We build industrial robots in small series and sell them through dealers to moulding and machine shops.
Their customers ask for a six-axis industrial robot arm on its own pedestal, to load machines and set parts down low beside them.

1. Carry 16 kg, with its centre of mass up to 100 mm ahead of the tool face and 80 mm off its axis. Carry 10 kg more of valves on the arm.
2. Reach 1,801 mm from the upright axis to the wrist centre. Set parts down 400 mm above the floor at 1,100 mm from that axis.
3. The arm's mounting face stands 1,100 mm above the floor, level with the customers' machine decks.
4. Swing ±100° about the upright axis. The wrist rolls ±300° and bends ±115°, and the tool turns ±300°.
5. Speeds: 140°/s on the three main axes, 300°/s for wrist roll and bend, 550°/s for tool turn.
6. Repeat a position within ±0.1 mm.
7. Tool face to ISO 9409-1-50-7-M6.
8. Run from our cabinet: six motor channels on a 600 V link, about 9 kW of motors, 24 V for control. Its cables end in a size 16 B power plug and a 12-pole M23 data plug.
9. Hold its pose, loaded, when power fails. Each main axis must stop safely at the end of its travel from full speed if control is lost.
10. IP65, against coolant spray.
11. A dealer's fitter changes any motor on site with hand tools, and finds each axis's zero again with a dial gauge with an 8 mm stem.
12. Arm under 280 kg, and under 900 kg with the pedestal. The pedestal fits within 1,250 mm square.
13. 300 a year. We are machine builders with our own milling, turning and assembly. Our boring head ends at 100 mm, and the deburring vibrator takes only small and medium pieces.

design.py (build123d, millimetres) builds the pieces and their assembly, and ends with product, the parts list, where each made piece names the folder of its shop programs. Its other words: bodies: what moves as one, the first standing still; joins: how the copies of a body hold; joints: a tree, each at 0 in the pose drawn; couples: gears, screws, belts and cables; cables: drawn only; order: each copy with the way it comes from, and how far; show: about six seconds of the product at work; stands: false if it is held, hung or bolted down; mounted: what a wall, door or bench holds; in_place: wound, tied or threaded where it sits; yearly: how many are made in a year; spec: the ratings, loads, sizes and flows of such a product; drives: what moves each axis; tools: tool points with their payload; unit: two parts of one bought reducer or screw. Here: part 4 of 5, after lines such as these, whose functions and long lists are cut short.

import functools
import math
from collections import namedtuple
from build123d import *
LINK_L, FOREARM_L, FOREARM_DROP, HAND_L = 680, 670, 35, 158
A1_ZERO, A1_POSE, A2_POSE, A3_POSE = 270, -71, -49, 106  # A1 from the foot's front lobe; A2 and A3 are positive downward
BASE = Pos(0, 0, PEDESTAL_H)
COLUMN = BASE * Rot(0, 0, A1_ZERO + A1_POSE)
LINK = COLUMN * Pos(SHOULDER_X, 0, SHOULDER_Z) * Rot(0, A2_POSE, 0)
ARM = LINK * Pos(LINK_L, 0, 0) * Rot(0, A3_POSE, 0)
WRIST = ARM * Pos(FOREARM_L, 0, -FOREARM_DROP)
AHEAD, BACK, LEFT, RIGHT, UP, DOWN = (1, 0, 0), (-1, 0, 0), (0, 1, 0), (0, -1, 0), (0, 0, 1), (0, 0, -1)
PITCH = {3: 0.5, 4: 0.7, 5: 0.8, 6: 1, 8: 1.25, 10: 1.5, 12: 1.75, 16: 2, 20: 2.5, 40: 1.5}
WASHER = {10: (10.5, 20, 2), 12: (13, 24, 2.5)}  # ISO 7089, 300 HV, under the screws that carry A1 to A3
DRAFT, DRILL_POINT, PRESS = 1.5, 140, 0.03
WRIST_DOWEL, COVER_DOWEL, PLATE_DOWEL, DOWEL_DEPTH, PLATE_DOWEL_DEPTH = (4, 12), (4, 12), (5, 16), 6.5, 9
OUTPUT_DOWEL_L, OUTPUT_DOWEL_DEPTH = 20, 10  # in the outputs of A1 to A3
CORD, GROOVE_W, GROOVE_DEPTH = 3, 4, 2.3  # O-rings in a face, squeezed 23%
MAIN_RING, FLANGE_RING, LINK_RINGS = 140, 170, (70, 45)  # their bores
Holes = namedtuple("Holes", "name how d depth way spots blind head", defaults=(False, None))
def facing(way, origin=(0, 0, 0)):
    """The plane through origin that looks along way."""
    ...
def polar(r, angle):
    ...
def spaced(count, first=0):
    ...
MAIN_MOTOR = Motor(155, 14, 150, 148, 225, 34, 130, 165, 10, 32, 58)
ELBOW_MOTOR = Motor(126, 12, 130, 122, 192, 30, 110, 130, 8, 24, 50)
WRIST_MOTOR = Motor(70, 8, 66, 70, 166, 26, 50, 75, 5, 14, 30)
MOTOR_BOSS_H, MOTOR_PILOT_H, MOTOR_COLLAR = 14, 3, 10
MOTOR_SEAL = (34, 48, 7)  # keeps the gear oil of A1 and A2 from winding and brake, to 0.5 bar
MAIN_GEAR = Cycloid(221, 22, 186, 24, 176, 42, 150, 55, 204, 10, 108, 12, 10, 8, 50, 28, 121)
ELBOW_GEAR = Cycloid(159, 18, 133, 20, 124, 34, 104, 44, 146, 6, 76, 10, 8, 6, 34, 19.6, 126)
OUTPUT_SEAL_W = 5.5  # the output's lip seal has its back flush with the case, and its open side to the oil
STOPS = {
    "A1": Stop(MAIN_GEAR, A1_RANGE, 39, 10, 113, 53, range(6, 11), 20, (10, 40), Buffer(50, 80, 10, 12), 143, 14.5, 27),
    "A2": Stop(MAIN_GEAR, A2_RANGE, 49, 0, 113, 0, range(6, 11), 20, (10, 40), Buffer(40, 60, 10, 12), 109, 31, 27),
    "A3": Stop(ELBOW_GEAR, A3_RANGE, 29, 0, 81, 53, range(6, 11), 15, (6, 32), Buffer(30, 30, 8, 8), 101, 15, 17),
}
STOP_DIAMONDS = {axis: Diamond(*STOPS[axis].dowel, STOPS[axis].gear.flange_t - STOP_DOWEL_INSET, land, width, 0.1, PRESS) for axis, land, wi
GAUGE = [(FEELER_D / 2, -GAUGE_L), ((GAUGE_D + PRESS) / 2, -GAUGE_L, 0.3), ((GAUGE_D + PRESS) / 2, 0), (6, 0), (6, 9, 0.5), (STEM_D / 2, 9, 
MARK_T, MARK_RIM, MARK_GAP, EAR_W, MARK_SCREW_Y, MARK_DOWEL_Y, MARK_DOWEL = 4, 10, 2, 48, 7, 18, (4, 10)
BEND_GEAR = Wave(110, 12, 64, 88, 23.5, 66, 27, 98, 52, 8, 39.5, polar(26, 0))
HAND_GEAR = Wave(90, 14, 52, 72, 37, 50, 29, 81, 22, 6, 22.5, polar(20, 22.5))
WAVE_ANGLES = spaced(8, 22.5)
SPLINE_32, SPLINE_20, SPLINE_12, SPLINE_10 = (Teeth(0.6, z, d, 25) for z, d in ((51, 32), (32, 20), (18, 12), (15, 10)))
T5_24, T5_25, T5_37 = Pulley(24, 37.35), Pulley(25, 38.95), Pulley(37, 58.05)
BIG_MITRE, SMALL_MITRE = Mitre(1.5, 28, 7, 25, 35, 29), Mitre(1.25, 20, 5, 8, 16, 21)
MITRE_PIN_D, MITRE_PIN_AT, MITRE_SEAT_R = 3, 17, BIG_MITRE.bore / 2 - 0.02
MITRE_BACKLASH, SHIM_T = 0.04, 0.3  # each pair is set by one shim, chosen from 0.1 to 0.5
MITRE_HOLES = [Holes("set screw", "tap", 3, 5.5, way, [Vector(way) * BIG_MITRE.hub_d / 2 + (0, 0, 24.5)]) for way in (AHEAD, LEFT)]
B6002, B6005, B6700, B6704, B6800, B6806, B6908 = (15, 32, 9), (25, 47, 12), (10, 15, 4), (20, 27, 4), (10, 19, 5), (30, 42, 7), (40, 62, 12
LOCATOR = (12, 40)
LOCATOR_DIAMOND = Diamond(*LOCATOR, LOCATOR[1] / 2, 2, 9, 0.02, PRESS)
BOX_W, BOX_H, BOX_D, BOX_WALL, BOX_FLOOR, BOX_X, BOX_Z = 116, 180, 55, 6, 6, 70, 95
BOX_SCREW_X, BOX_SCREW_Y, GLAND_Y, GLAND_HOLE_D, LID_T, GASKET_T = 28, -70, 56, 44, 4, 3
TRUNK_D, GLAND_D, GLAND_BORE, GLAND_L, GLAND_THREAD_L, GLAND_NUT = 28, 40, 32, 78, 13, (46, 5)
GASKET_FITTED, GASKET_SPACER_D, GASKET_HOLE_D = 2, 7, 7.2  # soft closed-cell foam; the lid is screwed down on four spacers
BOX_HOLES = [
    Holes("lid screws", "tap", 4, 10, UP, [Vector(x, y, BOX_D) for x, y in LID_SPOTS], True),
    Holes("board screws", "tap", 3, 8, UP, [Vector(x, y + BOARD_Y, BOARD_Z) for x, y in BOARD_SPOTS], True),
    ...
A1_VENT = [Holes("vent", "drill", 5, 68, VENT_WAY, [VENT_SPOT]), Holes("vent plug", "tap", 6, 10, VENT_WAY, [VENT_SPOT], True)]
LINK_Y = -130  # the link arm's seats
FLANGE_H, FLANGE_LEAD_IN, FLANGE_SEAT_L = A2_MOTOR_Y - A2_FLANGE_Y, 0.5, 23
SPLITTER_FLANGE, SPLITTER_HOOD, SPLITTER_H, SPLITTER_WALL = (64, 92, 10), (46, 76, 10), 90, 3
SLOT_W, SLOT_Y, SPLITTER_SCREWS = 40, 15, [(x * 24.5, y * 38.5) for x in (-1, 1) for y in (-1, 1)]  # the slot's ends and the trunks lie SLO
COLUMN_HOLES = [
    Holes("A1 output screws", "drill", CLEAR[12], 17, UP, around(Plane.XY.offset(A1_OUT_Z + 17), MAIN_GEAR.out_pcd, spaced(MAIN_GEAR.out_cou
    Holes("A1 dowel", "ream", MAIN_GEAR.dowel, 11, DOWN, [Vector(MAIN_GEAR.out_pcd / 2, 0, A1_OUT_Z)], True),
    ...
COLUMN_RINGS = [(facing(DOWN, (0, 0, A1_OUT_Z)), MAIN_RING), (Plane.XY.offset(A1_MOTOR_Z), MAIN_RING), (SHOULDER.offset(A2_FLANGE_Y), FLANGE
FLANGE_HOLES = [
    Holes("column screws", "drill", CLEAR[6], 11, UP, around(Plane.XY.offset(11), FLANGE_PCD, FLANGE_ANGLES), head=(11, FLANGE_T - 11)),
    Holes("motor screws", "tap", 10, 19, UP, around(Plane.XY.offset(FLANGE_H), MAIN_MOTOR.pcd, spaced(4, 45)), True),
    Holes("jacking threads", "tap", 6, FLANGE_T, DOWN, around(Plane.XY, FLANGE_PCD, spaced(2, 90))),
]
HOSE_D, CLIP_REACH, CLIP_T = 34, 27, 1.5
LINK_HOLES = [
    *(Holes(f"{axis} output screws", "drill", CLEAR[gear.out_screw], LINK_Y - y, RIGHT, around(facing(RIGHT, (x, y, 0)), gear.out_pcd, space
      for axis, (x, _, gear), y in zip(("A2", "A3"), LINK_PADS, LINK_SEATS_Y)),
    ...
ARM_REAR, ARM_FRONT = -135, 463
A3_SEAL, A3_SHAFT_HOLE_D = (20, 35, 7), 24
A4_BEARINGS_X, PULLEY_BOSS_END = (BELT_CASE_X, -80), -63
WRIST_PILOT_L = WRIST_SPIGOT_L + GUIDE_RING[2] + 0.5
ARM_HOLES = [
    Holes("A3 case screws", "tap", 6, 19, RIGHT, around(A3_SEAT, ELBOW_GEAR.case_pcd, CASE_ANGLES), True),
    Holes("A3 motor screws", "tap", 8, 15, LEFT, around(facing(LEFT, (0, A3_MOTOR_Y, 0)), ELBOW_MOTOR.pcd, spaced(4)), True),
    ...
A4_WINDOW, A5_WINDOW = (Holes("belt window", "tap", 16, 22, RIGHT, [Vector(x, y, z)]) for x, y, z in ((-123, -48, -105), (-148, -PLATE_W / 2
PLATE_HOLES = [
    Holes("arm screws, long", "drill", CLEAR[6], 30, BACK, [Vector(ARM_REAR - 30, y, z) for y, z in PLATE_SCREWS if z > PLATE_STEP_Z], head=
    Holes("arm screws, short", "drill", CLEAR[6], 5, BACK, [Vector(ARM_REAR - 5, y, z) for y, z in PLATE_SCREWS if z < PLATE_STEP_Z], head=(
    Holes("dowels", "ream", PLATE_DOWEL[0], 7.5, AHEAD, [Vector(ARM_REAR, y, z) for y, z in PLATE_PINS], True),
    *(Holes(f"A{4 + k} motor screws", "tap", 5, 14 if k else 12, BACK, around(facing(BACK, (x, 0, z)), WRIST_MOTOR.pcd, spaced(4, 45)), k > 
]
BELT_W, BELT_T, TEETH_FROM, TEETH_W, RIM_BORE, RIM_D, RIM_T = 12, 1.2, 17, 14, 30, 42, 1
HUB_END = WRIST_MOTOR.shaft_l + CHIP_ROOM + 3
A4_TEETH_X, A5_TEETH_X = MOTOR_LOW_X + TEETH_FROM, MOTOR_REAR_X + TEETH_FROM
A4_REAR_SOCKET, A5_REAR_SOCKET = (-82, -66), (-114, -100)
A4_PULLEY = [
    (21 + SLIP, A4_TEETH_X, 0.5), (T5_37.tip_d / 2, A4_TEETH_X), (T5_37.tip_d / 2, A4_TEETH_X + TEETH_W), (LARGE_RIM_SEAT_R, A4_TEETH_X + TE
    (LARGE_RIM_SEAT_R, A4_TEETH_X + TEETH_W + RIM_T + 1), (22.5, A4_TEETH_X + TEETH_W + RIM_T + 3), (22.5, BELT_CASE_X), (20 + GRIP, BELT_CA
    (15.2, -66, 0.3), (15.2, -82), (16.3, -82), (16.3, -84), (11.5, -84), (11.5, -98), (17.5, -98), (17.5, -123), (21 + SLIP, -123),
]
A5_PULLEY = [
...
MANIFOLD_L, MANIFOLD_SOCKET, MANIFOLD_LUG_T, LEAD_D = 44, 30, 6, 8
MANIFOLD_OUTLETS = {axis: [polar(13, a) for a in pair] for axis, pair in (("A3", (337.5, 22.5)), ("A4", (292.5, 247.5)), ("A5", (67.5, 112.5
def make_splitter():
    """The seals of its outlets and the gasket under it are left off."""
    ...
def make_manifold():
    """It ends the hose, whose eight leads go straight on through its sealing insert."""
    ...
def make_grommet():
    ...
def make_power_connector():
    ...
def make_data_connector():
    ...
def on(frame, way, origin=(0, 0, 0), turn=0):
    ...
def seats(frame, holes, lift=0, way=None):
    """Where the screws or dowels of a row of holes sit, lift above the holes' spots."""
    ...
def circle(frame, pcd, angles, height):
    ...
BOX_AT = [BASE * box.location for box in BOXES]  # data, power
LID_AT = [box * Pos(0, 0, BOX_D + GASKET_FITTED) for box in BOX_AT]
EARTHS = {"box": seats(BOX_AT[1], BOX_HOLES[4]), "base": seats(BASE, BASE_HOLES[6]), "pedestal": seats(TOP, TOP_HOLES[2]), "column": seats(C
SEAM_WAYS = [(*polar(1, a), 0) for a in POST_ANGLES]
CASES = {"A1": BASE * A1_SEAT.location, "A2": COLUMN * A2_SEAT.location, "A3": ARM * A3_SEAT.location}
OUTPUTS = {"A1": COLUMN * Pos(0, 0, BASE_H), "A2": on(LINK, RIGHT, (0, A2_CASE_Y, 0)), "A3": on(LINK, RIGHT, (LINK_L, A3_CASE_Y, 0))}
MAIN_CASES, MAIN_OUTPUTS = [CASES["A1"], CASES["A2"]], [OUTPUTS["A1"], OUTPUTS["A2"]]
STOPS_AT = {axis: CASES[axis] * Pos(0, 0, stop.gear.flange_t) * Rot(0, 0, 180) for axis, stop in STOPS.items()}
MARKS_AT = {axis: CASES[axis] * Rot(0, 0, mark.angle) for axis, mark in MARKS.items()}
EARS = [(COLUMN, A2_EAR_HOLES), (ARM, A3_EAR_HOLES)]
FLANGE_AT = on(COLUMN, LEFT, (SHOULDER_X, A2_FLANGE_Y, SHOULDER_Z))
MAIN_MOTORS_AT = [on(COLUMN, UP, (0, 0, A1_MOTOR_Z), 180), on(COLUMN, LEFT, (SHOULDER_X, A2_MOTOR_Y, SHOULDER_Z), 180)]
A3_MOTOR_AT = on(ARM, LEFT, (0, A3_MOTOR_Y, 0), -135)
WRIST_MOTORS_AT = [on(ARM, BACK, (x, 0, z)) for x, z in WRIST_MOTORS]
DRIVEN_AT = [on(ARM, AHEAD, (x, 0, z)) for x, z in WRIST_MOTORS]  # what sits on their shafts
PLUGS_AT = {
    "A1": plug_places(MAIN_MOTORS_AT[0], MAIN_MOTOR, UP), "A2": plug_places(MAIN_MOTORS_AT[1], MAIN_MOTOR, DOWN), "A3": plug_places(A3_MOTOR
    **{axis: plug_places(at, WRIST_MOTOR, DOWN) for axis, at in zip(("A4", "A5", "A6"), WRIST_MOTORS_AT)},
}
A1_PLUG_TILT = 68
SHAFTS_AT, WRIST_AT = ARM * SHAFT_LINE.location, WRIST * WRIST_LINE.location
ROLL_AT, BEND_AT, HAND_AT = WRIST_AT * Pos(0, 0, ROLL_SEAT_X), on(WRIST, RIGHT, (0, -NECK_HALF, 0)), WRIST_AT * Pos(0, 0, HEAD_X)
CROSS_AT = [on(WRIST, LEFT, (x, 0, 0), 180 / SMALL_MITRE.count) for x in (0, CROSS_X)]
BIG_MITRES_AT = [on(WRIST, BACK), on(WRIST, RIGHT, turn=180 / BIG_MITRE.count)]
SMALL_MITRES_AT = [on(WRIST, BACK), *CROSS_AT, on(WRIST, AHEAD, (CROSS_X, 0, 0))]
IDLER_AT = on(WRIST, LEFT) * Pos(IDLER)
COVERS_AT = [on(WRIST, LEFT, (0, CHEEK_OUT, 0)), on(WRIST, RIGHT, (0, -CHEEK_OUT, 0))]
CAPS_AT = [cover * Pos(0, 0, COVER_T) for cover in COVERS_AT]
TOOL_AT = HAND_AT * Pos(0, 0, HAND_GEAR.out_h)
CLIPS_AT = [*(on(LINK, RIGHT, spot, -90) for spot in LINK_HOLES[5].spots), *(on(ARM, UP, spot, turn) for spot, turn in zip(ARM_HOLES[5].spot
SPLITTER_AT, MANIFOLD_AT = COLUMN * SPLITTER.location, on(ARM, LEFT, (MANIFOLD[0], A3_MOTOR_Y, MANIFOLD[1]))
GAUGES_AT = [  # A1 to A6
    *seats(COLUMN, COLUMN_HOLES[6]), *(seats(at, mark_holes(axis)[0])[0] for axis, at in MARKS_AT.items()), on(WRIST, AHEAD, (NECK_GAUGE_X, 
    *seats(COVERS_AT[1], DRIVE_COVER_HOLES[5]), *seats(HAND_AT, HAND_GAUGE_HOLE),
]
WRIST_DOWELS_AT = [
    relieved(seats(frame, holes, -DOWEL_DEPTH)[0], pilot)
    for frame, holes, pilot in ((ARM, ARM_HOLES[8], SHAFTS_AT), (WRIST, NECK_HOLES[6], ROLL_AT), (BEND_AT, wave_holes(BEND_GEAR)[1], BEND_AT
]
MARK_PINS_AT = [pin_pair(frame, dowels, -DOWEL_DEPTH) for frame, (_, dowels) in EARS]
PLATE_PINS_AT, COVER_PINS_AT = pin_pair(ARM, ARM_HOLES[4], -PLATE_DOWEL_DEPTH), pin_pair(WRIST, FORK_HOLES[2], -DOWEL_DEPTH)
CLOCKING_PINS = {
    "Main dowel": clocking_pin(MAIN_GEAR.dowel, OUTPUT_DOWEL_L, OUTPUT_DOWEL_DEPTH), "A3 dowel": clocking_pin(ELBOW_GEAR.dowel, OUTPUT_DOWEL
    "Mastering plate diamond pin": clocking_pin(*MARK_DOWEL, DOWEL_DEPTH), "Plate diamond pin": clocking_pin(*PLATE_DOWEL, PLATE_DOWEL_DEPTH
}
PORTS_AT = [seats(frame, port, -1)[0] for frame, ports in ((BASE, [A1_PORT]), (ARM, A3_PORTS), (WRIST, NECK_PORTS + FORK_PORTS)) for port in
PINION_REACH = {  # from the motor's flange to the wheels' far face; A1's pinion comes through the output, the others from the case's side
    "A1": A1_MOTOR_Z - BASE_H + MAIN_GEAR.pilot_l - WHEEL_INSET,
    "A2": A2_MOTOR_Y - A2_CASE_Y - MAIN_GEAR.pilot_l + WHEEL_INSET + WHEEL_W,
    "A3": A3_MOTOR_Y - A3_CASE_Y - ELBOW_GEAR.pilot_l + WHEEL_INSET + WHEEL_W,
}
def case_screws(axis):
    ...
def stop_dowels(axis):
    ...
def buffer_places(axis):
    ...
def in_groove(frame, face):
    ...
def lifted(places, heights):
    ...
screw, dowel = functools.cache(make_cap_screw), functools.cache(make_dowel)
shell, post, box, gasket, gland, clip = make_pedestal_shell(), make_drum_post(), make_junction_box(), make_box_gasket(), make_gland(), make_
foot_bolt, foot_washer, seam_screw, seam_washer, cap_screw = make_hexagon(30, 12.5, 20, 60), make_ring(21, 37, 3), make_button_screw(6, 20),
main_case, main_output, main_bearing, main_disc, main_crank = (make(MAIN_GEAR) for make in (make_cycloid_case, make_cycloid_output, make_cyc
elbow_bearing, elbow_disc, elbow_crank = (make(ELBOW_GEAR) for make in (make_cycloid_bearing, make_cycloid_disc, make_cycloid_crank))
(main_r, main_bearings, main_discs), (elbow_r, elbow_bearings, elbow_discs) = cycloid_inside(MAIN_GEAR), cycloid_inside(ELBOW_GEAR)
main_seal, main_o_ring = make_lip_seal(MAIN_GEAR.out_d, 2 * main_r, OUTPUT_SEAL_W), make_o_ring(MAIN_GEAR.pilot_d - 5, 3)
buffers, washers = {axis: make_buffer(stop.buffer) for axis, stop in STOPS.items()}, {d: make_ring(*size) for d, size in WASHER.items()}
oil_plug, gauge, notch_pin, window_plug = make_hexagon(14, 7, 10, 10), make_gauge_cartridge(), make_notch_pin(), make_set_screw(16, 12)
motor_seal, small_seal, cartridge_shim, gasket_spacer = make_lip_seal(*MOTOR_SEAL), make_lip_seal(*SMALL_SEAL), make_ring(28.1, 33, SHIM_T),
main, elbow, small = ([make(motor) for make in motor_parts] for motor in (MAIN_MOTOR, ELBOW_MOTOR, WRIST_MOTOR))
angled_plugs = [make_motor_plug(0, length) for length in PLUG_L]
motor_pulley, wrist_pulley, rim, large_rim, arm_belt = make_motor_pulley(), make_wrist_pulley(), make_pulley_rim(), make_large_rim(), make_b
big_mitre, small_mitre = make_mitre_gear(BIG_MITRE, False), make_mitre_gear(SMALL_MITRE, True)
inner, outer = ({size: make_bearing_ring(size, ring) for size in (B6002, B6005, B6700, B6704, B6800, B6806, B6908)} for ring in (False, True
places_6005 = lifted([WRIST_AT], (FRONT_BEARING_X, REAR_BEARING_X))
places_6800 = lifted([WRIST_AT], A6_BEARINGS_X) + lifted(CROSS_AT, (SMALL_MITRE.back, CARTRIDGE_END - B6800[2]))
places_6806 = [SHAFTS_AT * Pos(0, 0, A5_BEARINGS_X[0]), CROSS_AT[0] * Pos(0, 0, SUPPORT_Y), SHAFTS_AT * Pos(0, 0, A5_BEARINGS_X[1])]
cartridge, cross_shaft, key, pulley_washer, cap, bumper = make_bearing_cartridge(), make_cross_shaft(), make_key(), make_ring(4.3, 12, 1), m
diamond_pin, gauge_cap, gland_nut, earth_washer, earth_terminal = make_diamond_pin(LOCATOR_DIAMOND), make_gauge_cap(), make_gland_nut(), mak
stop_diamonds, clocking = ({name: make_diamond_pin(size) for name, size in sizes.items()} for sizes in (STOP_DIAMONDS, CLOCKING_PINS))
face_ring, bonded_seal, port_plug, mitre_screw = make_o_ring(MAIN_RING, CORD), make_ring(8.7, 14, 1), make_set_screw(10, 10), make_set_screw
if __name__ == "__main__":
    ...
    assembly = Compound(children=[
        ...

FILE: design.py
        *[at * gasket for at in lifted(BOX_AT, [BOX_D])],  # Box gasket
        *[seat * gasket_spacer for at in BOX_AT for seat in seats(at, BOX_HOLES[0])],  # Gasket spacer
        LID_AT[0] * make_lid(False),  # Data lid-1
        LID_AT[1] * make_lid(True),  # Power lid-1
        *[seat * screw(4, 14) for at in BOX_AT for seat in seats(at, BOX_HOLES[0], GASKET_FITTED + LID_T)],  # Lid screw
        LID_AT[0] * Pos(0, 0, LID_T) * make_data_connector(),  # Data connector-1
        *[at * screw(3, 6) for at in seats(LID_AT[0], lid_holes(False)[0], 3)],  # Data connector screw
        LID_AT[1] * Pos(0, 0, LID_T) * make_power_connector(),  # Motor connector-1
        *[at * screw(4, 8) for at in seats(LID_AT[1], lid_holes(True)[0], 4)],  # Motor connector screw

        *[at * main_case for at in MAIN_CASES],  # Main reducer case
        *[at * main_output for at in MAIN_OUTPUTS],  # Main reducer output
        *[at * main_bearing for at in lifted(MAIN_CASES, [z for z, _ in main_bearings])],  # Main reducer bearing
        *[at * main_disc for at in lifted(MAIN_OUTPUTS, [z for z, _ in main_discs])],  # Main reducer disc
        *[at * Pos(spot) * main_crank for at in MAIN_OUTPUTS for spot in crank_spots(MAIN_GEAR)],  # Main reducer crank
        *[on(at, DOWN, (0, 0, MAIN_GEAR.body_h)) * main_seal for at in MAIN_CASES],  # Main reducer seal
        *[at * main_o_ring for at in lifted(MAIN_CASES, [-10])],  # Main O-ring
        *[at * screw(10, 45) for axis in ("A1", "A2") for at in case_screws(axis)],  # Main case screw
        STOPS_AT["A1"] * make_stop_block(STOPS["A1"]),  # A1 stop block-1
        *[at * buffers["A1"] for at in buffer_places("A1")],  # A1 buffer
        STOPS_AT["A2"] * make_stop_block(STOPS["A2"]),  # A2 stop block-1
        *[at * buffers["A2"] for at in buffer_places("A2")],  # A2 buffer
        *[at * screw(10, 65) for axis in ("A1", "A2") for at in seats(STOPS_AT[axis], stop_holes(STOPS[axis])[0])],  # Main stop screw
        *[stop_dowels(axis)[0] * dowel(*STOPS["A1"].dowel) for axis in ("A1", "A2")],  # Main stop dowel
        *[stop_dowels(axis)[1] * stop_diamonds["A1"] for axis in ("A1", "A2")],  # Main stop diamond pin
        *[at * Pos(MAIN_GEAR.out_pcd / 2, 0, MAIN_GEAR.out_h - OUTPUT_DOWEL_DEPTH) * clocking["Main dowel"] for at in MAIN_OUTPUTS],  # Main dowel
        *[at * main[0] for at in MAIN_MOTORS_AT],  # Main motor housing
        *[at * main[1] for at in MAIN_MOTORS_AT],  # Main motor stator
        *[at * main[2] for at in MAIN_MOTORS_AT],  # Main motor rotor
        *[at * main[3] for at in lifted(MAIN_MOTORS_AT, [z for z, _ in motor_inside(MAIN_MOTOR)[3]])],  # Main motor bearing
        *[at * main[4] for at in MAIN_MOTORS_AT],  # Main motor brake
        *[at * main[5] for at in MAIN_MOTORS_AT],  # Main motor resolver
        *[on(at, DOWN, (0, 0, MOTOR_SEAL[2] - MOTOR_PILOT_H)) * motor_seal for at in MAIN_MOTORS_AT],  # Main motor seal
        *[seat * screw(10, 30) for at in MAIN_MOTORS_AT for seat in circle(at, MAIN_MOTOR.pcd, spaced(4, 45), MAIN_MOTOR.flange_t)],  # Main motor screw
        MAIN_MOTORS_AT[0] * make_input_pinion(MAIN_MOTOR, MAIN_GEAR, PINION_REACH["A1"]),  # A1 pinion-1
        MAIN_MOTORS_AT[1] * make_input_pinion(MAIN_MOTOR, MAIN_GEAR, PINION_REACH["A2"]),  # A2 pinion-1
        *[on(at, DOWN, (0, 0, pinion_seat(MAIN_MOTOR))) * screw(8, 50) for at in MAIN_MOTORS_AT],  # Main pinion screw
        PLUGS_AT["A1"][0] * make_motor_plug(A1_PLUG_TILT, PLUG_L[0]),  # Raised resolver plug-1
        PLUGS_AT["A1"][1] * make_motor_plug(A1_PLUG_TILT, PLUG_L[1]),  # Raised power plug-1
        *[at[0] * angled_plugs[0] for axis, at in PLUGS_AT.items() if axis != "A1"],  # Resolver plug
        *[at[1] * angled_plugs[1] for axis, at in PLUGS_AT.items() if axis != "A1"],  # Power plug

        COLUMN * make_column(),  # Column-1
        *[at * washers[12] for at in seats(COLUMN, COLUMN_HOLES[0]) + seats(LINK, LINK_HOLES[0])],  # Main washer
        *[at * screw(12, 35) for at in seats(COLUMN, COLUMN_HOLES[0], WASHER[12][2])],  # Column screw
        seats(COLUMN, A1_VENT[1], -1)[0] * make_set_screw(6, 6),  # Vent plug-1
        *[at * face_ring for at in (*(in_groove(COLUMN, face) for face, _ in COLUMN_RINGS[:2]), in_groove(FLANGE_AT, Plane.XY.offset(FLANGE_H)))],  # Face O-ring
        in_groove(COLUMN, COLUMN_RINGS[2][0]) * make_o_ring(FLANGE_RING, CORD),  # Flange O-ring-1
        *[at * port_plug for at in PORTS_AT],  # Port plug
        FLANGE_AT * make_motor_flange(),  # Motor flange-1
        *[at * screw(6, 20) for at in seats(FLANGE_AT, FLANGE_HOLES[0])],  # Flange screw
        *[at * oil_plug for holes in COLUMN_HOLES[7:9] for at in seats(COLUMN, holes)],  # Oil plug
        MARKS_AT["A2"] * make_mastering_plate("A2"),  # A2 mastering plate-1
        *[at * screw(5, 14) for frame, (screws, _) in EARS for at in seats(frame, screws, MARK_T)],  # Mastering plate screw
        *[at * dowel(*MARK_DOWEL) for at, _ in MARK_PINS_AT],  # Mastering plate dowel
        *[at * clocking["Mastering plate diamond pin"] for _, at in MARK_PINS_AT],  # Mastering plate diamond pin
        *[at * gauge for at in GAUGES_AT],  # Gauge cartridge
        *[at * gauge_cap for at in lifted(GAUGES_AT, [GAUGE[4][1]])],  # Gauge cap
        seats(COLUMN, COLUMN_HOLES[9])[0] * make_grommet(),  # Grommet-1
        SPLITTER_AT * make_splitter(),  # Harness splitter-1
        *[at * screw(5, 14) for at in seats(COLUMN, COLUMN_HOLES[5], 5)],  # Splitter screw

        LINK * make_link_arm(),  # Link arm-1
        in_groove(LINK, facing(LEFT, (0, LINK_Y, 0))) * make_o_ring(LINK_RINGS[0], CORD),  # Shoulder O-ring-1
        in_groove(LINK, facing(LEFT, (LINK_L, LINK_Y, 0))) * make_o_ring(LINK_RINGS[1], CORD),  # Elbow O-ring-1
        *[at * screw(12, 55) for at in seats(LINK, LINK_HOLES[0], WASHER[12][2])],  # Shoulder screw
        *[at * washers[10] for at in seats(LINK, LINK_HOLES[1])],  # Elbow washer
        *[at * screw(10, 45) for at in seats(LINK, LINK_HOLES[1], WASHER[10][2])],  # Elbow screw
        *[at * clip for at in CLIPS_AT],  # Hose clip
        *[at * screw(6, 12) for at in lifted(CLIPS_AT, [2 * CLIP_T])],  # Clip screw

        ARM * make_arm_housing(),  # Arm housing-1
        CASES["A3"] * make_cycloid_case(ELBOW_GEAR),  # A3 reducer case-1
        OUTPUTS["A3"] * make_cycloid_output(ELBOW_GEAR),  # A3 reducer output-1
        *[at * elbow_bearing for at in lifted([CASES["A3"]], [z for z, _ in elbow_bearings])],  # A3 reducer bearing
        *[at * elbow_disc for at in lifted([OUTPUTS["A3"]], [z for z, _ in elbow_discs])],  # A3 reducer disc
        *[OUTPUTS["A3"] * Pos(spot) * elbow_crank for spot in crank_spots(ELBOW_GEAR)],  # A3 reducer crank
        on(CASES["A3"], DOWN, (0, 0, ELBOW_GEAR.body_h)) * make_lip_seal(ELBOW_GEAR.out_d, 2 * elbow_r, OUTPUT_SEAL_W),  # A3 reducer seal-1
        CASES["A3"] * Pos(0, 0, -10) * make_o_ring(ELBOW_GEAR.pilot_d - 5, 3),  # A3 O-ring-1
        CASES["A3"] * Pos(0, 0, -ELBOW_GEAR.pilot_l - 2 - A3_SEAL[2]) * make_lip_seal(*A3_SEAL),  # A3 pinion seal-1

        *[at * screw(6, 35) for at in case_screws("A3")],  # A3 case screw
        STOPS_AT["A3"] * make_stop_block(STOPS["A3"]),  # A3 stop block-1
        *[at * buffers["A3"] for at in buffer_places("A3")],  # A3 buffer
        *[at * screw(6, 50) for at in seats(STOPS_AT["A3"], stop_holes(STOPS["A3"])[0])],  # A3 stop screw
        stop_dowels("A3")[0] * dowel(*STOPS["A3"].dowel),  # A3 stop dowel-1
        stop_dowels("A3")[1] * stop_diamonds["A3"],  # A3 stop diamond pin-1
        MARKS_AT["A3"] * make_mastering_plate("A3"),  # A3 mastering plate-1
        OUTPUTS["A3"] * Pos(ELBOW_GEAR.out_pcd / 2, 0, ELBOW_GEAR.out_h - OUTPUT_DOWEL_DEPTH) * clocking["A3 dowel"],  # A3 dowel-1
        A3_MOTOR_AT * elbow[0],  # A3 motor housing-1
        A3_MOTOR_AT * elbow[1],  # A3 motor stator-1
        A3_MOTOR_AT * elbow[2],  # A3 motor rotor-1
        *[at * elbow[3] for at in lifted([A3_MOTOR_AT], [z for z, _ in motor_inside(ELBOW_MOTOR)[3]])],  # A3 motor bearing
        A3_MOTOR_AT * elbow[4],  # A3 motor brake-1
        A3_MOTOR_AT * elbow[5],  # A3 motor resolver-1
        *[at * screw(8, 25) for at in seats(ARM, ARM_HOLES[1], ELBOW_MOTOR.flange_t)],  # A3 motor screw
        A3_MOTOR_AT * make_input_pinion(ELBOW_MOTOR, ELBOW_GEAR, PINION_REACH["A3"]),  # A3 pinion-1
        on(A3_MOTOR_AT, DOWN, (0, 0, pinion_seat(ELBOW_MOTOR))) * make_ring(6.7, 10, 1),  # Pinion screw seal-1
        on(A3_MOTOR_AT, DOWN, (0, 0, pinion_seat(ELBOW_MOTOR) - 1)) * screw(6, 45),  # A3 pinion screw-1
        MANIFOLD_AT * make_manifold(),  # Harness manifold-1
        MANIFOLD_AT * Pos(0, 0, MANIFOLD_LUG_T) * screw(6, 16),  # Manifold screw-1

        ARM * make_motor_plate(),  # Motor plate-1
        PLATE_PINS_AT[0] * dowel(*PLATE_DOWEL),  # Plate dowel-1
        PLATE_PINS_AT[1] * clocking["Plate diamond pin"],  # Plate diamond pin-1
        *[at * screw(6, 40) for at in seats(ARM, PLATE_HOLES[0])],  # Long plate screw
        *[at * screw(6, 16) for at in seats(ARM, PLATE_HOLES[1])],  # Short plate screw
        *[at * small[0] for at in WRIST_MOTORS_AT],  # Wrist motor housing
        *[at * small[1] for at in WRIST_MOTORS_AT],  # Wrist motor stator
        *[at * small[2] for at in WRIST_MOTORS_AT],  # Wrist motor rotor
        *[at * small[3] for at in lifted(WRIST_MOTORS_AT, [z for z, _ in motor_inside(WRIST_MOTOR)[3]])],  # Wrist motor bearing
        *[at * small[4] for at in WRIST_MOTORS_AT],  # Wrist motor brake
        *[at * small[5] for at in WRIST_MOTORS_AT],  # Wrist motor resolver
        *[at * screw(5, 18) for holes in PLATE_HOLES[3:] for at in seats(ARM, holes, WRIST_MOTOR.flange_t)],  # Wrist motor screw
        *[at * motor_pulley for at in DRIVEN_AT[:2]],  # Motor pulley
        DRIVEN_AT[2] * make_coupling_sleeve(),  # Coupling sleeve-1
        *[at * screw(4, 14) for at in lifted(DRIVEN_AT, [HUB_END])],  # Hub screw
        *[at * rim for at in lifted(DRIVEN_AT[:2], [TEETH_FROM - RIM_T]) + lifted(CROSS_AT, (WRIST_TEETH[0] - RIM_T, WRIST_TEETH[1]))],  # Pulley rim
        *[at * large_rim for at in lifted([SHAFTS_AT], (A4_TEETH_X + TEETH_W, A5_TEETH_X + TEETH_W))],  # Large rim
        *[SHAFTS_AT * Pos(0, 0, x + (TEETH_W - BELT_W) / 2) * Rot(0, 0, a) * arm_belt for x, a in ((A4_TEETH_X, -90), (A5_TEETH_X, 90))],  # Arm belt
        *[seats(ARM, window, -1)[0] * window_plug for window in (A4_WINDOW, A5_WINDOW)],  # Window plug
        SHAFTS_AT * make_shaft_pulley(A4_PULLEY, A4_TEETH_X, SPLINE_32, A4_REAR_SOCKET),  # A4 pulley-1
        SHAFTS_AT * make_shaft_pulley(A5_PULLEY, A5_TEETH_X, SPLINE_20, A5_REAR_SOCKET),  # A5 pulley-1
        *[at * inner[B6908] for at in lifted([SHAFTS_AT], A4_BEARINGS_X)],  # Inner ring 6908
        *[at * outer[B6908] for at in lifted([SHAFTS_AT], A4_BEARINGS_X)],  # Outer ring 6908
        SHAFTS_AT * Pos(0, 0, A4_BEARINGS_X[0] + B6908[2]) * make_spacer(*PULLEY_SPACER),  # Pulley spacer-1
        *[at * inner[B6806] for at in places_6806],  # Inner ring 6806
        *[at * outer[B6806] for at in places_6806],  # Outer ring 6806
        SHAFTS_AT * Pos(0, 0, A4_SHAFT.start) * make_drive_shaft(A4_SHAFT),  # A4 drive shaft-1
        SHAFTS_AT * Pos(0, 0, A5_SHAFT.start) * make_drive_shaft(A5_SHAFT),  # A5 drive shaft-1
        SHAFTS_AT * Pos(0, 0, A6_SHAFT.start) * make_drive_shaft(A6_SHAFT),  # A6 drive shaft-1
        SHAFTS_AT * Pos(0, 0, STEADY_X) * inner[B6704],  # Inner ring 6704-1
        SHAFTS_AT * Pos(0, 0, STEADY_X) * outer[B6704],  # Outer ring 6704-1
        SHAFTS_AT * Pos(0, 0, STEADY_X) * inner[B6700],  # Inner ring 6700-1
        SHAFTS_AT * Pos(0, 0, STEADY_X) * outer[B6700],  # Outer ring 6700-1
        SHAFTS_AT * Pos(0, 0, ARM_FRONT - WRIST_PILOT_L) * make_guide_ring(),  # Guide ring-1

        WRIST_AT * make_wrist_housing(),  # Wrist housing-1
        *[at * clocking["Wrist dowel"] for at in WRIST_DOWELS_AT],  # Wrist dowel
        *[at * screw(5, 25) for at in seats(WRIST_AT, HOUSING_HOLES[0], ROLL_SEAT_X - HOUSING_X, UP)],  # Wrist screw
        ROLL_AT * make_roll_case(),  # A4 reducer case-1
        ROLL_AT * make_roll_output(),  # A4 reducer output-1
        ROLL_AT * make_roll_input(),  # A4 wave generator-1
        *[at * screw(5, 25) for at in seats(WRIST_AT, HOUSING_HOLES[1])],  # A4 case screw
        WRIST * make_wrist_neck(),  # Wrist neck-1
        *[at * screw(5, 20) for at in seats(WRIST, NECK_HOLES[0], NECK_SEAT_X - NECK_X, AHEAD)],  # Neck screw
        on(WRIST, AHEAD, (NECK_PLUG_X, 0, NECK_PLUG_Z)) * make_hexagon(11, 8, 8, 10),  # Blanking plug-1
        *[at * bumper for holes in NECK_HOLES[3:5] for at in seats(WRIST, holes)],  # A5 bumper
        WRIST_AT * make_a5_pinion_shaft(),  # A5 pinion shaft-1
        WRIST_AT * make_a6_pinion_shaft(),  # A6 pinion shaft-1
        WRIST_AT * make_outer_spacer(),  # Outer spacer-1
        WRIST_AT * Pos(0, 0, SPACER_RING_X) * make_o_ring(*SPACER_RING),  # Spacer O-ring-1
        WRIST_AT * Pos(0, 0, FRONT_BEARING_X - 2 - A5_SEAL[2]) * make_lip_seal(*A5_SEAL),  # A5 pinion seal-1
        *[at * small_seal for at in (WRIST_AT * Pos(0, 0, SEAL_RING_X - SMALL_SEAL[2]), *(on(at, DOWN, (0, 0, COLLAR_END)) for at in CROSS_AT))],  # Small seal
        WRIST_AT * Pos(0, 0, SEAL_RING_X) * make_ring(*SEAL_RING),  # Seal ring-1
        WRIST_AT * Pos(0, 0, A6_BEARINGS_X[0] + B6800[2]) * make_spacer(*INNER_SPACER),  # Inner spacer-1
        *[at * inner[B6005] for at in places_6005],  # Inner ring 6005
        *[at * outer[B6005] for at in places_6005],  # Outer ring 6005
        *[at * inner[B6800] for at in places_6800],  # Inner ring 6800
        *[at * outer[B6800] for at in places_6800],  # Outer ring 6800
        *[at * big_mitre for at in BIG_MITRES_AT],  # Large mitre gear
        BIG_MITRES_AT[1] * Pos(0, 0, BIG_MITRE.back) * make_ring(25.1, 35, SHIM_T),  # Gear shim-1
        *[seat * mitre_screw for at in BIG_MITRES_AT for holes in MITRE_HOLES for seat in seats(at, holes, MITRE_SEAT_R - BIG_MITRE.bore / 2)],  # Mitre screw
        *[at * small_mitre for at in SMALL_MITRES_AT],  # Small mitre gear
        *[on(at, AHEAD, (-SMALL_MITRE.hub_d / 2 + 1, 0, MITRE_PIN_AT)) * dowel(MITRE_PIN_D, 14) for at in SMALL_MITRES_AT],  # Cross pin
        *[at * cartridge for at in CROSS_AT],  # Bearing cartridge
        *[at * cartridge_shim for at in lifted(CROSS_AT, [NECK_HALF])],  # Cartridge shim
        on(WRIST, AHEAD, (CROSS_X + (CARTRIDGE_D + PRESS) / 2 + 10, CARTRIDGE_LOCK_Y, 0)) * make_set_screw(4, 10),  # Cartridge screw-1
        *[at * cross_shaft for at in CROSS_AT],  # Cross shaft
        *[at * key for at in CROSS_AT],  # Key
        *[at * Rot(0, 0, 90) * wrist_pulley for at in CROSS_AT],  # Wrist pulley
        *[at * pulley_washer for at in lifted(CROSS_AT, [PULLEY_SEAT])],  # Pulley washer
        *[at * screw(4, 10) for at in lifted(CROSS_AT, [PULLEY_SEAT + 1])],  # Pulley screw
        on(WRIST, LEFT, (0, (sum(WRIST_TEETH) - WRIST_BELT_W) / 2, 0)) * make_belt(T5_24, T5_24, CROSS_X, WRIST_BELT_W, IDLER),  # Wrist belt-1
        IDLER_AT * make_idler_bush(),  # Idler bush-1
        IDLER_AT * Pos(0, 0, IDLER_Y[0]) * inner[B6002],  # Inner ring 6002-1
        IDLER_AT * Pos(0, 0, IDLER_Y[0]) * outer[B6002],  # Outer ring 6002-1
        seats(IDLER_AT, IDLER_HOLES[0])[0] * make_button_screw(5, 20),  # Idler screw-1
        BEND_AT * make_wave_case(BEND_GEAR),  # A5 reducer case-1
        BEND_AT * make_wave_output(BEND_GEAR),  # A5 reducer output-1
        BEND_AT * make_wave_input(BEND_GEAR),  # A5 wave generator-1
        *[at * screw(4, 20) for frame, gear in ((BEND_AT, BEND_GEAR), (HAND_AT, HAND_GEAR)) for at in circle(frame, gear.case_pcd, WAVE_ANGLES, gear.flange_t)],  # Wave case screw
        WRIST * make_swivel_fork(),  # Swivel fork-1
        COVERS_AT[0] * make_side_cover(True),  # Belt cover-1
        seats(COVERS_AT[0], BELT_COVER_HOLES[2])[0] * make_cover_plug(),  # Cover plug-1
        COVERS_AT[1] * make_side_cover(False),  # Drive cover-1
        *[at * screw(5, 16) for at in seats(COVERS_AT[0], BELT_COVER_HOLES[0]) + seats(COVERS_AT[1], DRIVE_COVER_HOLES[0])],  # Cover screw
        COVER_PINS_AT[0] * dowel(*COVER_DOWEL),  # Cover dowel-1
        COVER_PINS_AT[1] * clocking["Cover diamond pin"],  # Cover diamond pin-1
        *[at * screw(5, 14) for at in seats(COVERS_AT[1], DRIVE_COVER_HOLES[2]) + seats(TOOL_AT, TOOL_HOLES[2])],  # Wave output screw
        *[at * cap for at in CAPS_AT],  # Wrist cap
        *[seat * cap_screw for at in CAPS_AT for seat in seats(at, CAP_HOLES[0])],  # Cap screw
        HAND_AT * make_wave_case(HAND_GEAR),  # A6 reducer case-1
        HAND_AT * make_wave_output(HAND_GEAR),  # A6 reducer output-1
        HAND_AT * make_wave_input(HAND_GEAR),  # A6 wave generator-1
        TOOL_AT * make_tool_flange(),  # Tool flange-1
    ])


# ================================================================ product
def point(frame, *p):
    return [round(v, 3) for v in (frame * Pos(*p)).position]


def heading(frame, way=UP):
    return [round(v, 6) for v in (frame * Pos(Vector(way).normalized())).position - frame.position]


def copies(name, first=1, last=None):
    return [f"{name}-{k}" for k in range(first, (last or first) + 1)]


def ones(*names):
    return [f"{name}-1" for name in names]


def threads(table):
    return [{"male": False, "d": h.d, "pitch": PITCH[h.d], "from": list(spot), "to": list(spot - Vector(h.way) * h.depth)} for h in table if h.how == "tap" for spot in h.spots]


def male(d, start, end):
    return [{"male": True, "d": d, "pitch": PITCH[d], "from": [0, 0, start], "to": [0, 0, end]}]


def made(folder, material, finish, **more):
    return {"folder": folder, "material": material, "finish": finish, **more}


def bought(name, finish, grams, material="steel", **more):
    return {"bought": name, "finish": finish, "material": material, "grams": grams, **more}


def motor_pieces(name, motor, sold_as, grams):
    parts = {"housing": BLACK_MOTOR, "stator": "copper", "rotor": "steel", "bearing": "steel", "brake": "blackened steel", "resolver": "brass"}
    tapped = {"housing": plug_holes(motor), "rotor": rotor_holes(motor)}
    return {f"{name} {part}": bought(sold_as, finish, g, threads=threads(tapped.get(part, []))) for (part, finish), g in zip(parts.items(), grams)}


def reducer_pieces(name, gear, sold_as, grams):
    parts = {"case": ORANGE, "output": "steel", "bearing": "steel", "disc": "blackened steel", "crank": "steel", "seal": "black rubber"}
    return {f"{name} {part}": bought(sold_as, finish, g, "rubber FKM" if part == "seal" else "steel", threads=threads(cycloid_holes(gear) if part == "output" else [])) for (part, finish), g in zip(parts.items(), grams)}


def motor_copies(name, k):
    """The parts of a motor that stand still."""
    return [f"{name} {part}-{k}" for part in ("housing", "stator", "brake", "resolver")] + copies(f"{name} bearing", 2 * k - 1, 2 * k) + [f"{name} seal-{k}"] * (name == "Main motor")


def plug_copies(axis):
    k = int(axis[1]) - 1
    return [f"Resolver plug-{k}", f"Power plug-{k}"] if k else ones("Raised resolver plug", "Raised power plug")


def stop_copies(axis):
    return [f"{axis} stop block-1", *copies(f"{axis} buffer", 1, 2)]


def pins(joint, k=1):
    return [f"{joint} dowel-{k}", f"{joint} diamond pin-{k}"]


def stop_pins(axis):
    return pins("A3 stop") if axis == "A3" else pins("Main stop", axis[1])


def case_copies(name, k):
    return [f"{name} case-{k}", f"{name} seal-{k}", *copies(f"{name} bearing", 2 * k - 1, 2 * k)]


def output_copies(name, k):
    return [f"{name} output-{k}", *copies(f"{name} disc", 2 * k - 1, 2 * k), *copies(f"{name} crank", 3 * k - 2, 3 * k)]


def earth_copies(where, names=("Earth washer", "Earth terminal", "Earth screw")):
    first = 1 + sum(len(places) for places in list(EARTHS.values())[:list(EARTHS).index(where)])
    return [copy for name in names for copy in copies(name, first, first + len(EARTHS[where]) - 1)]


def bearing(size, k):
    return [f"Inner ring {size}-{k}", f"Outer ring {size}-{k}"]


def hinge(name, parent, child, frame, way=UP, travel=None, pose=0):
    joint = {"name": name, "type": "hinge", "on": parent, "moves": child, "at": point(frame, 0, 0, 0), "axis": heading(frame, way)}
    return {**joint, "range": [end - pose for end in travel]} if travel else joint


def put(names, frame=None, way=UP, travel=60):
    names = [names] if isinstance(names, str) else names
    return {"put": names, "from": heading(frame, way), "travel": travel} if frame else {"put": names}


def group(name, *steps):
    return {"group": name, "steps": list(steps)}


def motor_group(axis, name, k, frame, *more):
    return group(f"{axis} motor", put(motor_copies(name, k) + [f"{name} rotor-{k}"]), put(plug_copies(axis), frame, AHEAD, 20), *more)


def stop_group(axis):
    block, *buffers = stop_copies(axis)
    return group(f"{axis} stop", put(block), *(put(name, at, UP, 20) for name, at in zip(buffers, buffer_places(axis))))


def mark_on(axis, frame, k):
    return [put(names, frame, RIGHT, 30) for names in (pins("Mastering plate", k), f"@{axis} mark", copies("Mastering plate screw", 2 * k - 1, 2 * k))]


def earth_on(where, travel=60):
    return [put(earth_copies(where, [f"Earth {part}"]), EARTHS[where][0], UP, travel) for part in ("washer", "terminal", "screw")]


def drum_half_in(name, sheet):
    """It is offered from the front, and slid round under the column."""
    return {**put(name, BASE, RIGHT, 300), "turn": {"at": point(BASE, 0, 0, 0), "axis": heading(BASE), "angle": (A1_ZERO - (sheet.start + sheet.end) / 2 + 180) % 360 - 180}}


def seam_screws(k):
    """Into post k."""
    return [put(copies(name, 2 * k - 1, 2 * k), BASE, SEAM_WAYS[k - 1], 25) for name in ("Seam washer", "Seam screw")]


def set_screws(k):
    return [put(f"Mitre screw-{n}", BIG_MITRES_AT[k - 1], holes.way, 12) for n, holes in enumerate(MITRE_HOLES, 2 * k - 1)]


def via(body_name, frame, p, way):
    return [body_name, point(frame, *p), heading(frame, way)]


def cable(d, *through, finish="black rubber"):
    return {"d": d, "finish": finish, "through": list(through)}


def to_plug(body_name, axis, k):
    return via(body_name, PLUGS_AT[axis][k] * plug_barrel(A1_PLUG_TILT * (axis == "A1")).location, (0, 0, PLUG_L[k]), DOWN)


def in_drum(angle, r, z, way, rise=0):
    return via("base", BASE, (*polar(r, angle), z), (*polar(way, angle + 90), rise))


def through_clip(body_name, k, way):
    return via(body_name, CLIPS_AT[k], (CLIP_REACH, 0, HOSE_D / 2 + CLIP_T), way)


def beside(k, frame, shift):
    """Where a wire is tied to the hose, at its point k."""
    body_name, p, way = HOSE[k]
    return [body_name, [round(v, 3) for v in Vector(p) + (frame * Pos(shift)).position - frame.position], way]


def terminal(where, k, angle, leaving):
    """Where an earth wire ends on its ring terminal; angle: its side of the ring."""
    return via(where if where in ("column", "link", "arm") else "base", EARTHS[where][k], (*polar(5, angle), 1.8), (*polar(1 if leaving else -1, angle), 0.3 if leaving else -0.3))


def earth_wire(*through):
    return cable(3, *through, finish=EARTH_GREEN)


def through_gland(k, x=0, y=0):
    return [via("base", BOX_AT[k], (x, GLAND_Y + y, z), DOWN) for z in (0, -GLAND_L)]


def trunk(k, side, *loop):
    """From its gland, round the pillar and back on top, and up into the splitter; side: the way it leaves, 1 for anticlockwise."""
    return cable(TRUNK_D, *through_gland(k), *(in_drum(a, r, z, side * way, rise) for a, r, z, way, rise in loop), *(via("column", SPLITTER_AT, (0, side * SLOT_Y, z), UP) for z in (-38, 0)))


def trunk_end(k, x, y=0):
    return via("column", SPLITTER_AT, (0.7 * x, (-SLOT_Y if k else SLOT_Y) + 0.5 * y, 0), UP)


def from_splitter(axis, k):
    """A lead, from its trunk's end out of the hood's roof."""
    x, y, d = SPLITTER_OUTLETS[axis][k]
    return d, trunk_end(k, x), via("column", SPLITTER_AT, (x, y, SPLITTER_H), UP)


def into_hose(axis, k):
    """A lead of the arm, from its trunk's end across the hood."""
    x, y = MANIFOLD_OUTLETS[axis][k]
    return trunk_end(k, x, y), via("column", SPLITTER_AT * SPLITTER_PORT_AT.location, (0.8 * x, 0.8 * y, SPLITTER_SOCKET), UP)


def from_manifold(axis, k):
    """A lead, from the hose's end out through the insert."""
    x, y = MANIFOLD_OUTLETS[axis][k]
    return [via("arm", MANIFOLD_AT * MANIFOLD_PORT_AT.location, spot, DOWN) for spot in ((0.8 * x, 0.8 * y, MANIFOLD_SOCKET), (x, y, 0))]


# The elbow's loop is 630 long between its clips. It stands out to the right, and keeps bends of three diameters through A3's range
HOSE = [
    via("column", SPLITTER_AT * SPLITTER_PORT_AT.location, (0, 0, SPLITTER_SOCKET), UP), via("column", COLUMN, (120, -280, 478), (1, -0.35, 0)), via("link", LINK, (-55, -290, 0), (1, 0.65, 0)),
    through_clip("link", 0, LEFT), through_clip("link", 1, LEFT), via("link", LINK, (684, -237, 2), (0.85, -1, -0.15)),
    via("arm", ARM, (55, -312, 73), (1, -0.3, 0.45)), via("arm", ARM, (161, -282, 100), (0.95, 1, 0.05)), via("arm", ARM, (210, -120, 82), (0.25, 1, -0.2)),
    through_clip("arm", 2, RIGHT), through_clip("arm", 3, LEFT), via("arm", ARM, (-12, 62, 100), (-1, 0.65, -0.15)),
    *(via("arm", MANIFOLD_AT * MANIFOLD_PORT_AT.location, (0, 0, z), DOWN) for z in (MANIFOLD_L, MANIFOLD_SOCKET)),
]


ORANGE, BLACK, BLACK_MOTOR, EARTH_GREEN = "#f56600 paint", "#161616 paint", "#26282b paint", "#7fb520 plastic"
CAST, PLATE, STEEL, SHAFT_STEEL = "aluminium A356", "aluminium 6061-T6", "steel C45", "alloy steel 42CrMo4"  # the foundry delivers A356 heat-treated to T6
MAIN_REDUCER, ELBOW_REDUCER = "cycloidal reducer 221 mm, 121:1, 1225 N m, with input pinion", "cycloidal reducer 159 mm, 126:1, 412 N m, with input pinion"
ROLL_REDUCER, BEND_REDUCER, HAND_REDUCER = (f"strain wave reducer {kind}, sealed" for kind in ("size 25, hollow shaft, 50:1, 51 N m", "size 32, flat, 50:1, 53 N m", "size 20, 50:1, 33 N m"))
MAIN_SERVO = "AC servo motor 600 V 2.8 kW, 9 N m at 3000 rpm, 24 N m peak, 4500 rpm at most, with brake, resolver, thermal sensor and shaft seal"
POWER_PLUG, RESOLVER_PLUG = "motor connector M17, 7 poles, 630 V 20 A", "resolver connector M17, 12 poles, coded"

SCREWS = {  # class 10.9
    "Post": "M8x35", "Box": "M8x40", "Board": "M3x8", "Lid": "M4x14", "Earth": "M5x10", "Data connector": "M3x6", "Motor connector": "M4x8", "Main case": "M10x45", "Main stop": "M10x65",
    "Main motor": "M10x30", "Main pinion": "M8x50", "Column": "M12x35", "Flange": "M6x20", "Splitter": "M5x14", "Shoulder": "M12x55", "Elbow": "M10x45", "Clip": "M6x12", "Mastering post": "M8x35",
    "Mastering plate": "M5x14", "A3 case": "M6x35", "A3 stop": "M6x50", "A3 motor": "M8x25", "A3 pinion": "M6x45", "Manifold": "M6x16", "Long plate": "M6x40", "Short plate": "M6x16", "Wrist motor": "M5x18",
    "Hub": "M4x14", "Wrist": "M5x25", "A4 case": "M5x25", "Neck": "M5x20", "Pulley": "M4x10", "Wave case": "M4x20", "Cover": "M5x16", "Wave output": "M5x14",
}
PAINTED_SCREWS = ("Flange", "Wrist", "Neck", "Cover", "Wave case", "Shoulder", "Elbow")

product = {
    "name": "Six-axis shelf robot, 16 kg",
    "yearly": 300,
    "pieces": {
        "Floor plate": made("floor_plate", "mild steel S235", BLACK),
        "Pedestal shell": made("pedestal_shell", "mild steel S235", BLACK),
        "Top plate": made("top_plate", "mild steel S235", BLACK),
        "Base frame": made("base_frame", "ductile iron", ORANGE),
        "Drum post": made("drum_post", PLATE, "aluminium"),
        "Inner drum half": made("inner_drum_half", "steel DC01", BLACK),
        "Outer drum half": made("outer_drum_half", "steel DC01", BLACK),
        "Drum panel": made("drum_panel", "steel DC01", BLACK),
        "Mastering post": made("mastering_post", "mild steel S235", BLACK),
        "Notch pin": made("notch_pin", "stainless steel 303", "stainless steel"),
        **{f"{axis} stop block": made(f"{axis.lower()}_stop_block", "mild steel S235", ORANGE if axis == "A2" else "blackened steel") for axis in STOPS},
        "Junction box": made("junction_box", CAST, BLACK),
        "Box gasket": made("box_gasket", "foam", "black rubber"),
        "Data lid": made("data_lid", "aluminium 5052-H32", BLACK),
        "Power lid": made("power_lid", "aluminium 5052-H32", BLACK),
        "Resolver board": made("resolver_board", "FR4", "green plastic"),
        "Column": made("column", CAST, ORANGE),
        "Motor flange": made("motor_flange", CAST, ORANGE),
        "A2 mastering plate": made("a2_mastering_plate", "mild steel S235", "zinc steel"),
        "A3 mastering plate": made("a3_mastering_plate", "mild steel S235", "zinc steel"),
        "Gauge cartridge": made("gauge_cartridge", "stainless steel 303", "stainless steel"),
        "Link arm": made("link_arm", CAST, ORANGE),
        "Arm housing": made("arm_housing", CAST, ORANGE),
        "Motor plate": made("motor_plate", PLATE, ORANGE),
        "Motor pulley": made("motor_pulley", PLATE, "aluminium"),
        "Pulley rim": made("pulley_rim", SHAFT_STEEL, "blackened steel"),
        "Large rim": made("large_rim", SHAFT_STEEL, "blackened steel"),
        "Coupling sleeve": made("coupling_sleeve", SHAFT_STEEL, "blackened steel"),
        "A4 pulley": made("a4_pulley", PLATE, "aluminium"),
        "A5 pulley": made("a5_pulley", PLATE, "aluminium"),
        "A4 drive shaft": made("a4_drive_shaft", SHAFT_STEEL, "steel"),
        "A5 drive shaft": made("a5_drive_shaft", SHAFT_STEEL, "steel"),
        "A6 drive shaft": made("a6_drive_shaft", SHAFT_STEEL, "steel"),
        "Pulley spacer": made("pulley_spacer", STEEL, "steel"),
        "Guide ring": made("guide_ring", "aluminium 5052-H32", "aluminium"),
        "Wrist housing": made("wrist_housing", CAST, ORANGE),
        "Wrist neck": made("wrist_neck", CAST, ORANGE),
        "A5 pinion shaft": made("a5_pinion_shaft", SHAFT_STEEL, "steel"),
        "A6 pinion shaft": made("a6_pinion_shaft", SHAFT_STEEL, "steel"),
        "Outer spacer": made("outer_spacer", PLATE, "aluminium"),
        "Inner spacer": made("inner_spacer", "free-cutting steel 11SMnPb30", "steel"),
        "Bearing cartridge": made("bearing_cartridge", SHAFT_STEEL, "steel"),
        "Cross shaft": made("cross_shaft", SHAFT_STEEL, "steel"),
        "Wrist pulley": made("wrist_pulley", PLATE, "aluminium"),
        "Idler bush": made("idler_bush", STEEL, "steel"),
        "Swivel fork": made("swivel_fork", CAST, ORANGE),
        "Belt cover": made("belt_cover", PLATE, ORANGE),
        "Drive cover": made("drive_cover", PLATE, ORANGE),
        "Wrist cap": made("wrist_cap", PLATE, ORANGE),
        "Tool flange": made("tool_flange", SHAFT_STEEL, "blackened steel"),
        **motor_pieces("Main motor", MAIN_MOTOR, MAIN_SERVO, (3300, 5900, 3100, 200, 1900, 200)),
        "Main motor seal": bought(MAIN_SERVO, "black rubber", 12, "rubber FKM"),
        **motor_pieces("A3 motor", ELBOW_MOTOR, "AC servo motor 600 V 1.5 kW, 4.5 N m at 3300 rpm, 11 N m peak, with brake, resolver and thermal sensor", (2100, 3500, 1700, 120, 1100, 150)),
        **motor_pieces("Wrist motor", WRIST_MOTOR, "AC servo motor 600 V 0.65 kW, 1.2 N m at 5200 rpm, 3 N m peak, with brake, resolver, thermal sensor and slotted flange", (600, 1000, 450, 30, 350, 80)),
        **reducer_pieces("Main reducer", MAIN_GEAR, MAIN_REDUCER, (4200, 5200, 600, 1050, 260, 60)),
        **reducer_pieces("A3 reducer", ELBOW_GEAR, ELBOW_REDUCER, (1950, 2300, 250, 450, 110, 30)),
        "A1 pinion": bought(MAIN_REDUCER, "blackened steel", 500),
        "A2 pinion": bought(MAIN_REDUCER, "blackened steel", 700),
        "A3 pinion": bought(ELBOW_REDUCER, "blackened steel", 320),
        "A4 reducer case": bought(ROLL_REDUCER, "steel", 950, threads=threads(ROLL_CASE_HOLES)),
        "A4 reducer output": bought(ROLL_REDUCER, "steel", 700, threads=threads(ROLL_OUT_HOLES)),
        "A4 wave generator": bought(ROLL_REDUCER, "blackened steel", 450),
        "A5 reducer case": bought(BEND_REDUCER, "steel", 750),
        "A5 reducer output": bought(BEND_REDUCER, "steel", 330, threads=threads(wave_holes(BEND_GEAR))),
        "A5 wave generator": bought(BEND_REDUCER, "blackened steel", 180),
        "A6 reducer case": bought(HAND_REDUCER, ORANGE, 680),
        "A6 reducer output": bought(HAND_REDUCER, "steel", 200, threads=threads(wave_holes(HAND_GEAR))),
        "A6 wave generator": bought(HAND_REDUCER, "blackened steel", 110),
        "Large mitre gear": bought("mitre gear module 1.5, 28 teeth, hardened and ground", "steel", 60, threads=threads(MITRE_HOLES)),
        "Small mitre gear": bought("mitre gear module 1.25, 20 teeth, hardened and ground", "steel", 20),
        "Arm belt": bought("toothed belt 12 T5-340", "black rubber", 10, "rubber"),
        "Wrist belt": bought("toothed belt 10 T5-280", "black rubber", 7, "rubber"),
        **{f"{ring} ring {size}": {"bought": f"BEARING {size}"} for size in (6002, 6005, 6800) for ring in ("Inner", "Outer")},
        **{f"{ring} ring {size}": bought(f"ball bearing {size} 2RS C3", "steel", grams)
           for size, pair in ((6700, (0.8, 1.1)), (6704, (2.5, 3.5)), (6806, (8, 16)), (6908, (35, 75))) for ring, grams in zip(("Inner", "Outer"), pair)},
        **{f"{name} O-ring": {"bought": f"ORING {d}x{CORD}"} for name, d in (
            ("Main", MAIN_GEAR.pilot_d - 5), ("A3", ELBOW_GEAR.pilot_d - 5), ("Face", MAIN_RING), ("Flange", FLANGE_RING), *zip(("Shoulder", "Elbow"), LINK_RINGS),
        )},
        "Spacer O-ring": {"bought": "ORING {}x{}".format(*SPACER_RING)},
        "Gasket spacer": bought("spacer ring 4.3x7x2", "zinc steel", 0.4),
        "Seal ring": bought("support ring 14x19x1.5", "steel", 1.5),
        "Gear shim": bought("shim ring DIN 988 25x35x0.3", "steel", 1.1),
        "Cartridge shim": bought("shim ring 28x33x0.3", "steel", 0.6),
        "Bonded seal": bought("bonded seal M8, 8.7x14x1", "zinc steel", 0.7),
        "Pinion screw seal": bought("bonded seal M6, 6.7x10x1", "zinc steel", 0.3),  # keeps A3's oil from creeping through the hollow pinion
        "Earth terminal": bought("ring terminal M5, 4 mm2", "tin", 0.5, "copper"),  # its crimp barrel is left off
        "Earth washer": bought("serrated contact washer M5, 5.3x10x0.8", "zinc steel", 0.4),
        "Seam washer": bought("serrated contact washer M6, 6.4x12x1.6", "zinc steel", 1),  # bites through the powder coat, and earths the drum's sheets through the posts
        **{name: bought(f"diamond locating pin {size.d}x{size.length}, hardened and ground, shank r6", "steel", grams)
           for name, size, grams in (("Diamond pin", LOCATOR_DIAMOND, 28), ("Main stop diamond pin", STOP_DIAMONDS["A1"], 21), ("A3 stop diamond pin", STOP_DIAMONDS["A3"], 6))},
        **{name: bought(f"diamond locating pin {size.d}x{size.length}, hardened and ground, shank r6", "steel", grams) for (name, size), grams in zip(CLOCKING_PINS.items(), (6.2, 3.5, 1, 0.8, 2, 1))},
        "Gauge cap": bought("push-in cap for an 8 mm bore", "black plastic", 0.3, "TPE"),
        **{f"{name} plug": {"bought": f"ISO4026 {size}", "finish": ORANGE} for name, size in (("Port", "M10x10"), ("Vent", "M6x6"), ("Window", "M16x12"))},  # set with thread sealant
        "Mitre screw": {"bought": "ISO4026 M3x5"},
        "Cartridge screw": {"bought": "ISO4026 M4x10"},
        **{name: bought("shaft seal {}x{}x{} FKM".format(*size), "black rubber", grams, "rubber FKM") for name, size, grams in (("A3 pinion seal", A3_SEAL, 8), ("A5 pinion seal", A5_SEAL, 9), ("Small seal", SMALL_SEAL, 1))},
        **{f"{half} drum band": bought("self-adhesive rubber strip 26x6 EPDM", "black rubber", grams, "rubber EPDM") for half, grams in (("Inner", 100), ("Outer", 100), ("Rear", 40))},
        **{f"{axis} buffer": bought("stop buffer {}x{} with stud M{}x{}, polyurethane 90 Shore A".format(*stop.buffer), finish, grams, "TPU", threads=male(stop.buffer.stud, 0, -stop.buffer.stud_l))
           for (axis, stop), finish, grams in zip(STOPS.items(), ("black rubber", "#e8620a plastic", "black rubber"), (230, 115, 38))},
        **{name: bought("dowel pin ISO 8734 {}x{}, hardened".format(*STOPS[axis].dowel), "steel", grams) for name, axis, grams in (("Main stop dowel", "A1", 24), ("A3 stop dowel", "A3", 7))},
        "A5 bumper": bought("push-in bumper 10x2, polyurethane", "black rubber", 1, "TPU"),
        "Oil plug": bought("magnetic screw plug M10 with seal", ORANGE, 14, threads=male(10, 0, -10)),
        "Blanking plug": bought("screw plug M8 with seal", ORANGE, 10, threads=male(8, 0, -10)),
        "Cover plug": bought("screw plug M10, flat head with key socket", ORANGE, 8, threads=male(10, 0, -4.5)),
        **{name: bought(f"{kind}, angled {angle} degrees", "nickel", 110, "zinc", threads=male(6, 0, -3.5)) for name, kind, angle in (
            ("Raised resolver plug", RESOLVER_PLUG, 22), ("Raised power plug", POWER_PLUG, 22), ("Resolver plug", RESOLVER_PLUG, 90), ("Power plug", POWER_PLUG, 90),
        )},
        "Motor connector": bought("heavy-duty connector size 16 B, 40 poles, 500 V AC 16 A", "grey paint", 380, "aluminium"),
        "Data connector": bought("flange socket M23, 12 poles, 24 V", "nickel", 60, "zinc"),
        "Cable gland": bought("cable gland M40 with bend guard, for 22 to 32 mm", "black plastic", 55, "PA6", threads=male(GLAND_D, 0, -GLAND_THREAD_L)),
        "Gland nut": bought("lock nut M40x1.5 for a cable gland", "nickel", 24, "brass", threads=threads([Holes("gland", "tap", GLAND_D, GLAND_NUT[1], DOWN, [Vector(0, 0, 0)])])),
        "Grommet": bought("push-in grommet 30x24", "black rubber", 8, "rubber EPDM"),
        "Harness splitter": bought("flanged conduit hood NW29 with five sealed outlets", "black plastic", 120, "PA6"),
        "Harness manifold": bought("conduit end fitting NW29 with lug and eight-hole sealing insert", "black plastic", 45, "PA6"),
        "Hose clip": bought("pipe clip DIN 3016, 34x15", "zinc steel", 28),
        "Key": bought("parallel key DIN 6885 A 3x3x8", "steel", 0.5),
        "Pulley washer": bought("washer ISO 7093 M4", "zinc steel", 0.8),
        "Foot bolt": {"bought": "ISO4017 M20x60"},
        **{f"{name} washer": {"bought": f"ISO7089 M{d}"} for name, d in (("Foot", 20), ("Main", 12), ("Elbow", 10))},
        "Idler screw": {"bought": "ISO7380 M5x20", "finish": "zinc steel"},
        "Seam screw": {"bought": "ISO7380 M6x20", "finish": "zinc steel"},
        "Cap screw": {"bought": "ISO7380 M3x10", "finish": ORANGE},
        "Cross pin": {"bought": "ISO2338 3x14"},
        **{f"{name} dowel": {"bought": "ISO2338 {}x{}".format(*size)} for name, size in (("Foot", LOCATOR), ("Mastering post", LOCATOR), ("Mastering plate", MARK_DOWEL), ("Plate", PLATE_DOWEL), ("Cover", COVER_DOWEL))},
        **{f"{name} screw": {"bought": f"ISO4762 {size}", "finish": ORANGE if name in PAINTED_SCREWS else "zinc steel"} for name, size in SCREWS.items()},
    },
    "bodies": {
        "base": ones("Base frame"),
        "column": [
            *ones("Column", "Motor flange", "A2 mastering plate", "Vent plug", "Harness splitter", "Grommet", "Main dowel", "Flange O-ring"), "Main O-ring-2", *copies("Face O-ring", 1, 3),
            *output_copies("Main reducer", 1), *case_copies("Main reducer", 2), *copies("Gauge cartridge", 1, 2), *copies("Main washer", 1, 10),
            *motor_copies("Main motor", 1), *motor_copies("Main motor", 2), *copies("Main motor screw", 1, 8), *plug_copies("A1"), *plug_copies("A2"), *copies("Column screw", 1, 10),
            *copies("Flange screw", 1, 8), *copies("Oil plug", 1, 2), *copies("Splitter screw", 1, 4), *copies("Main case screw", 12, 22), *stop_copies("A2"), *copies("Main stop screw", 6, 10),
            *stop_pins("A2"), *copies("Mastering plate screw", 1, 2), *pins("Mastering plate", 1), *copies("Gauge cap", 1, 2), *earth_copies("column"),
        ],
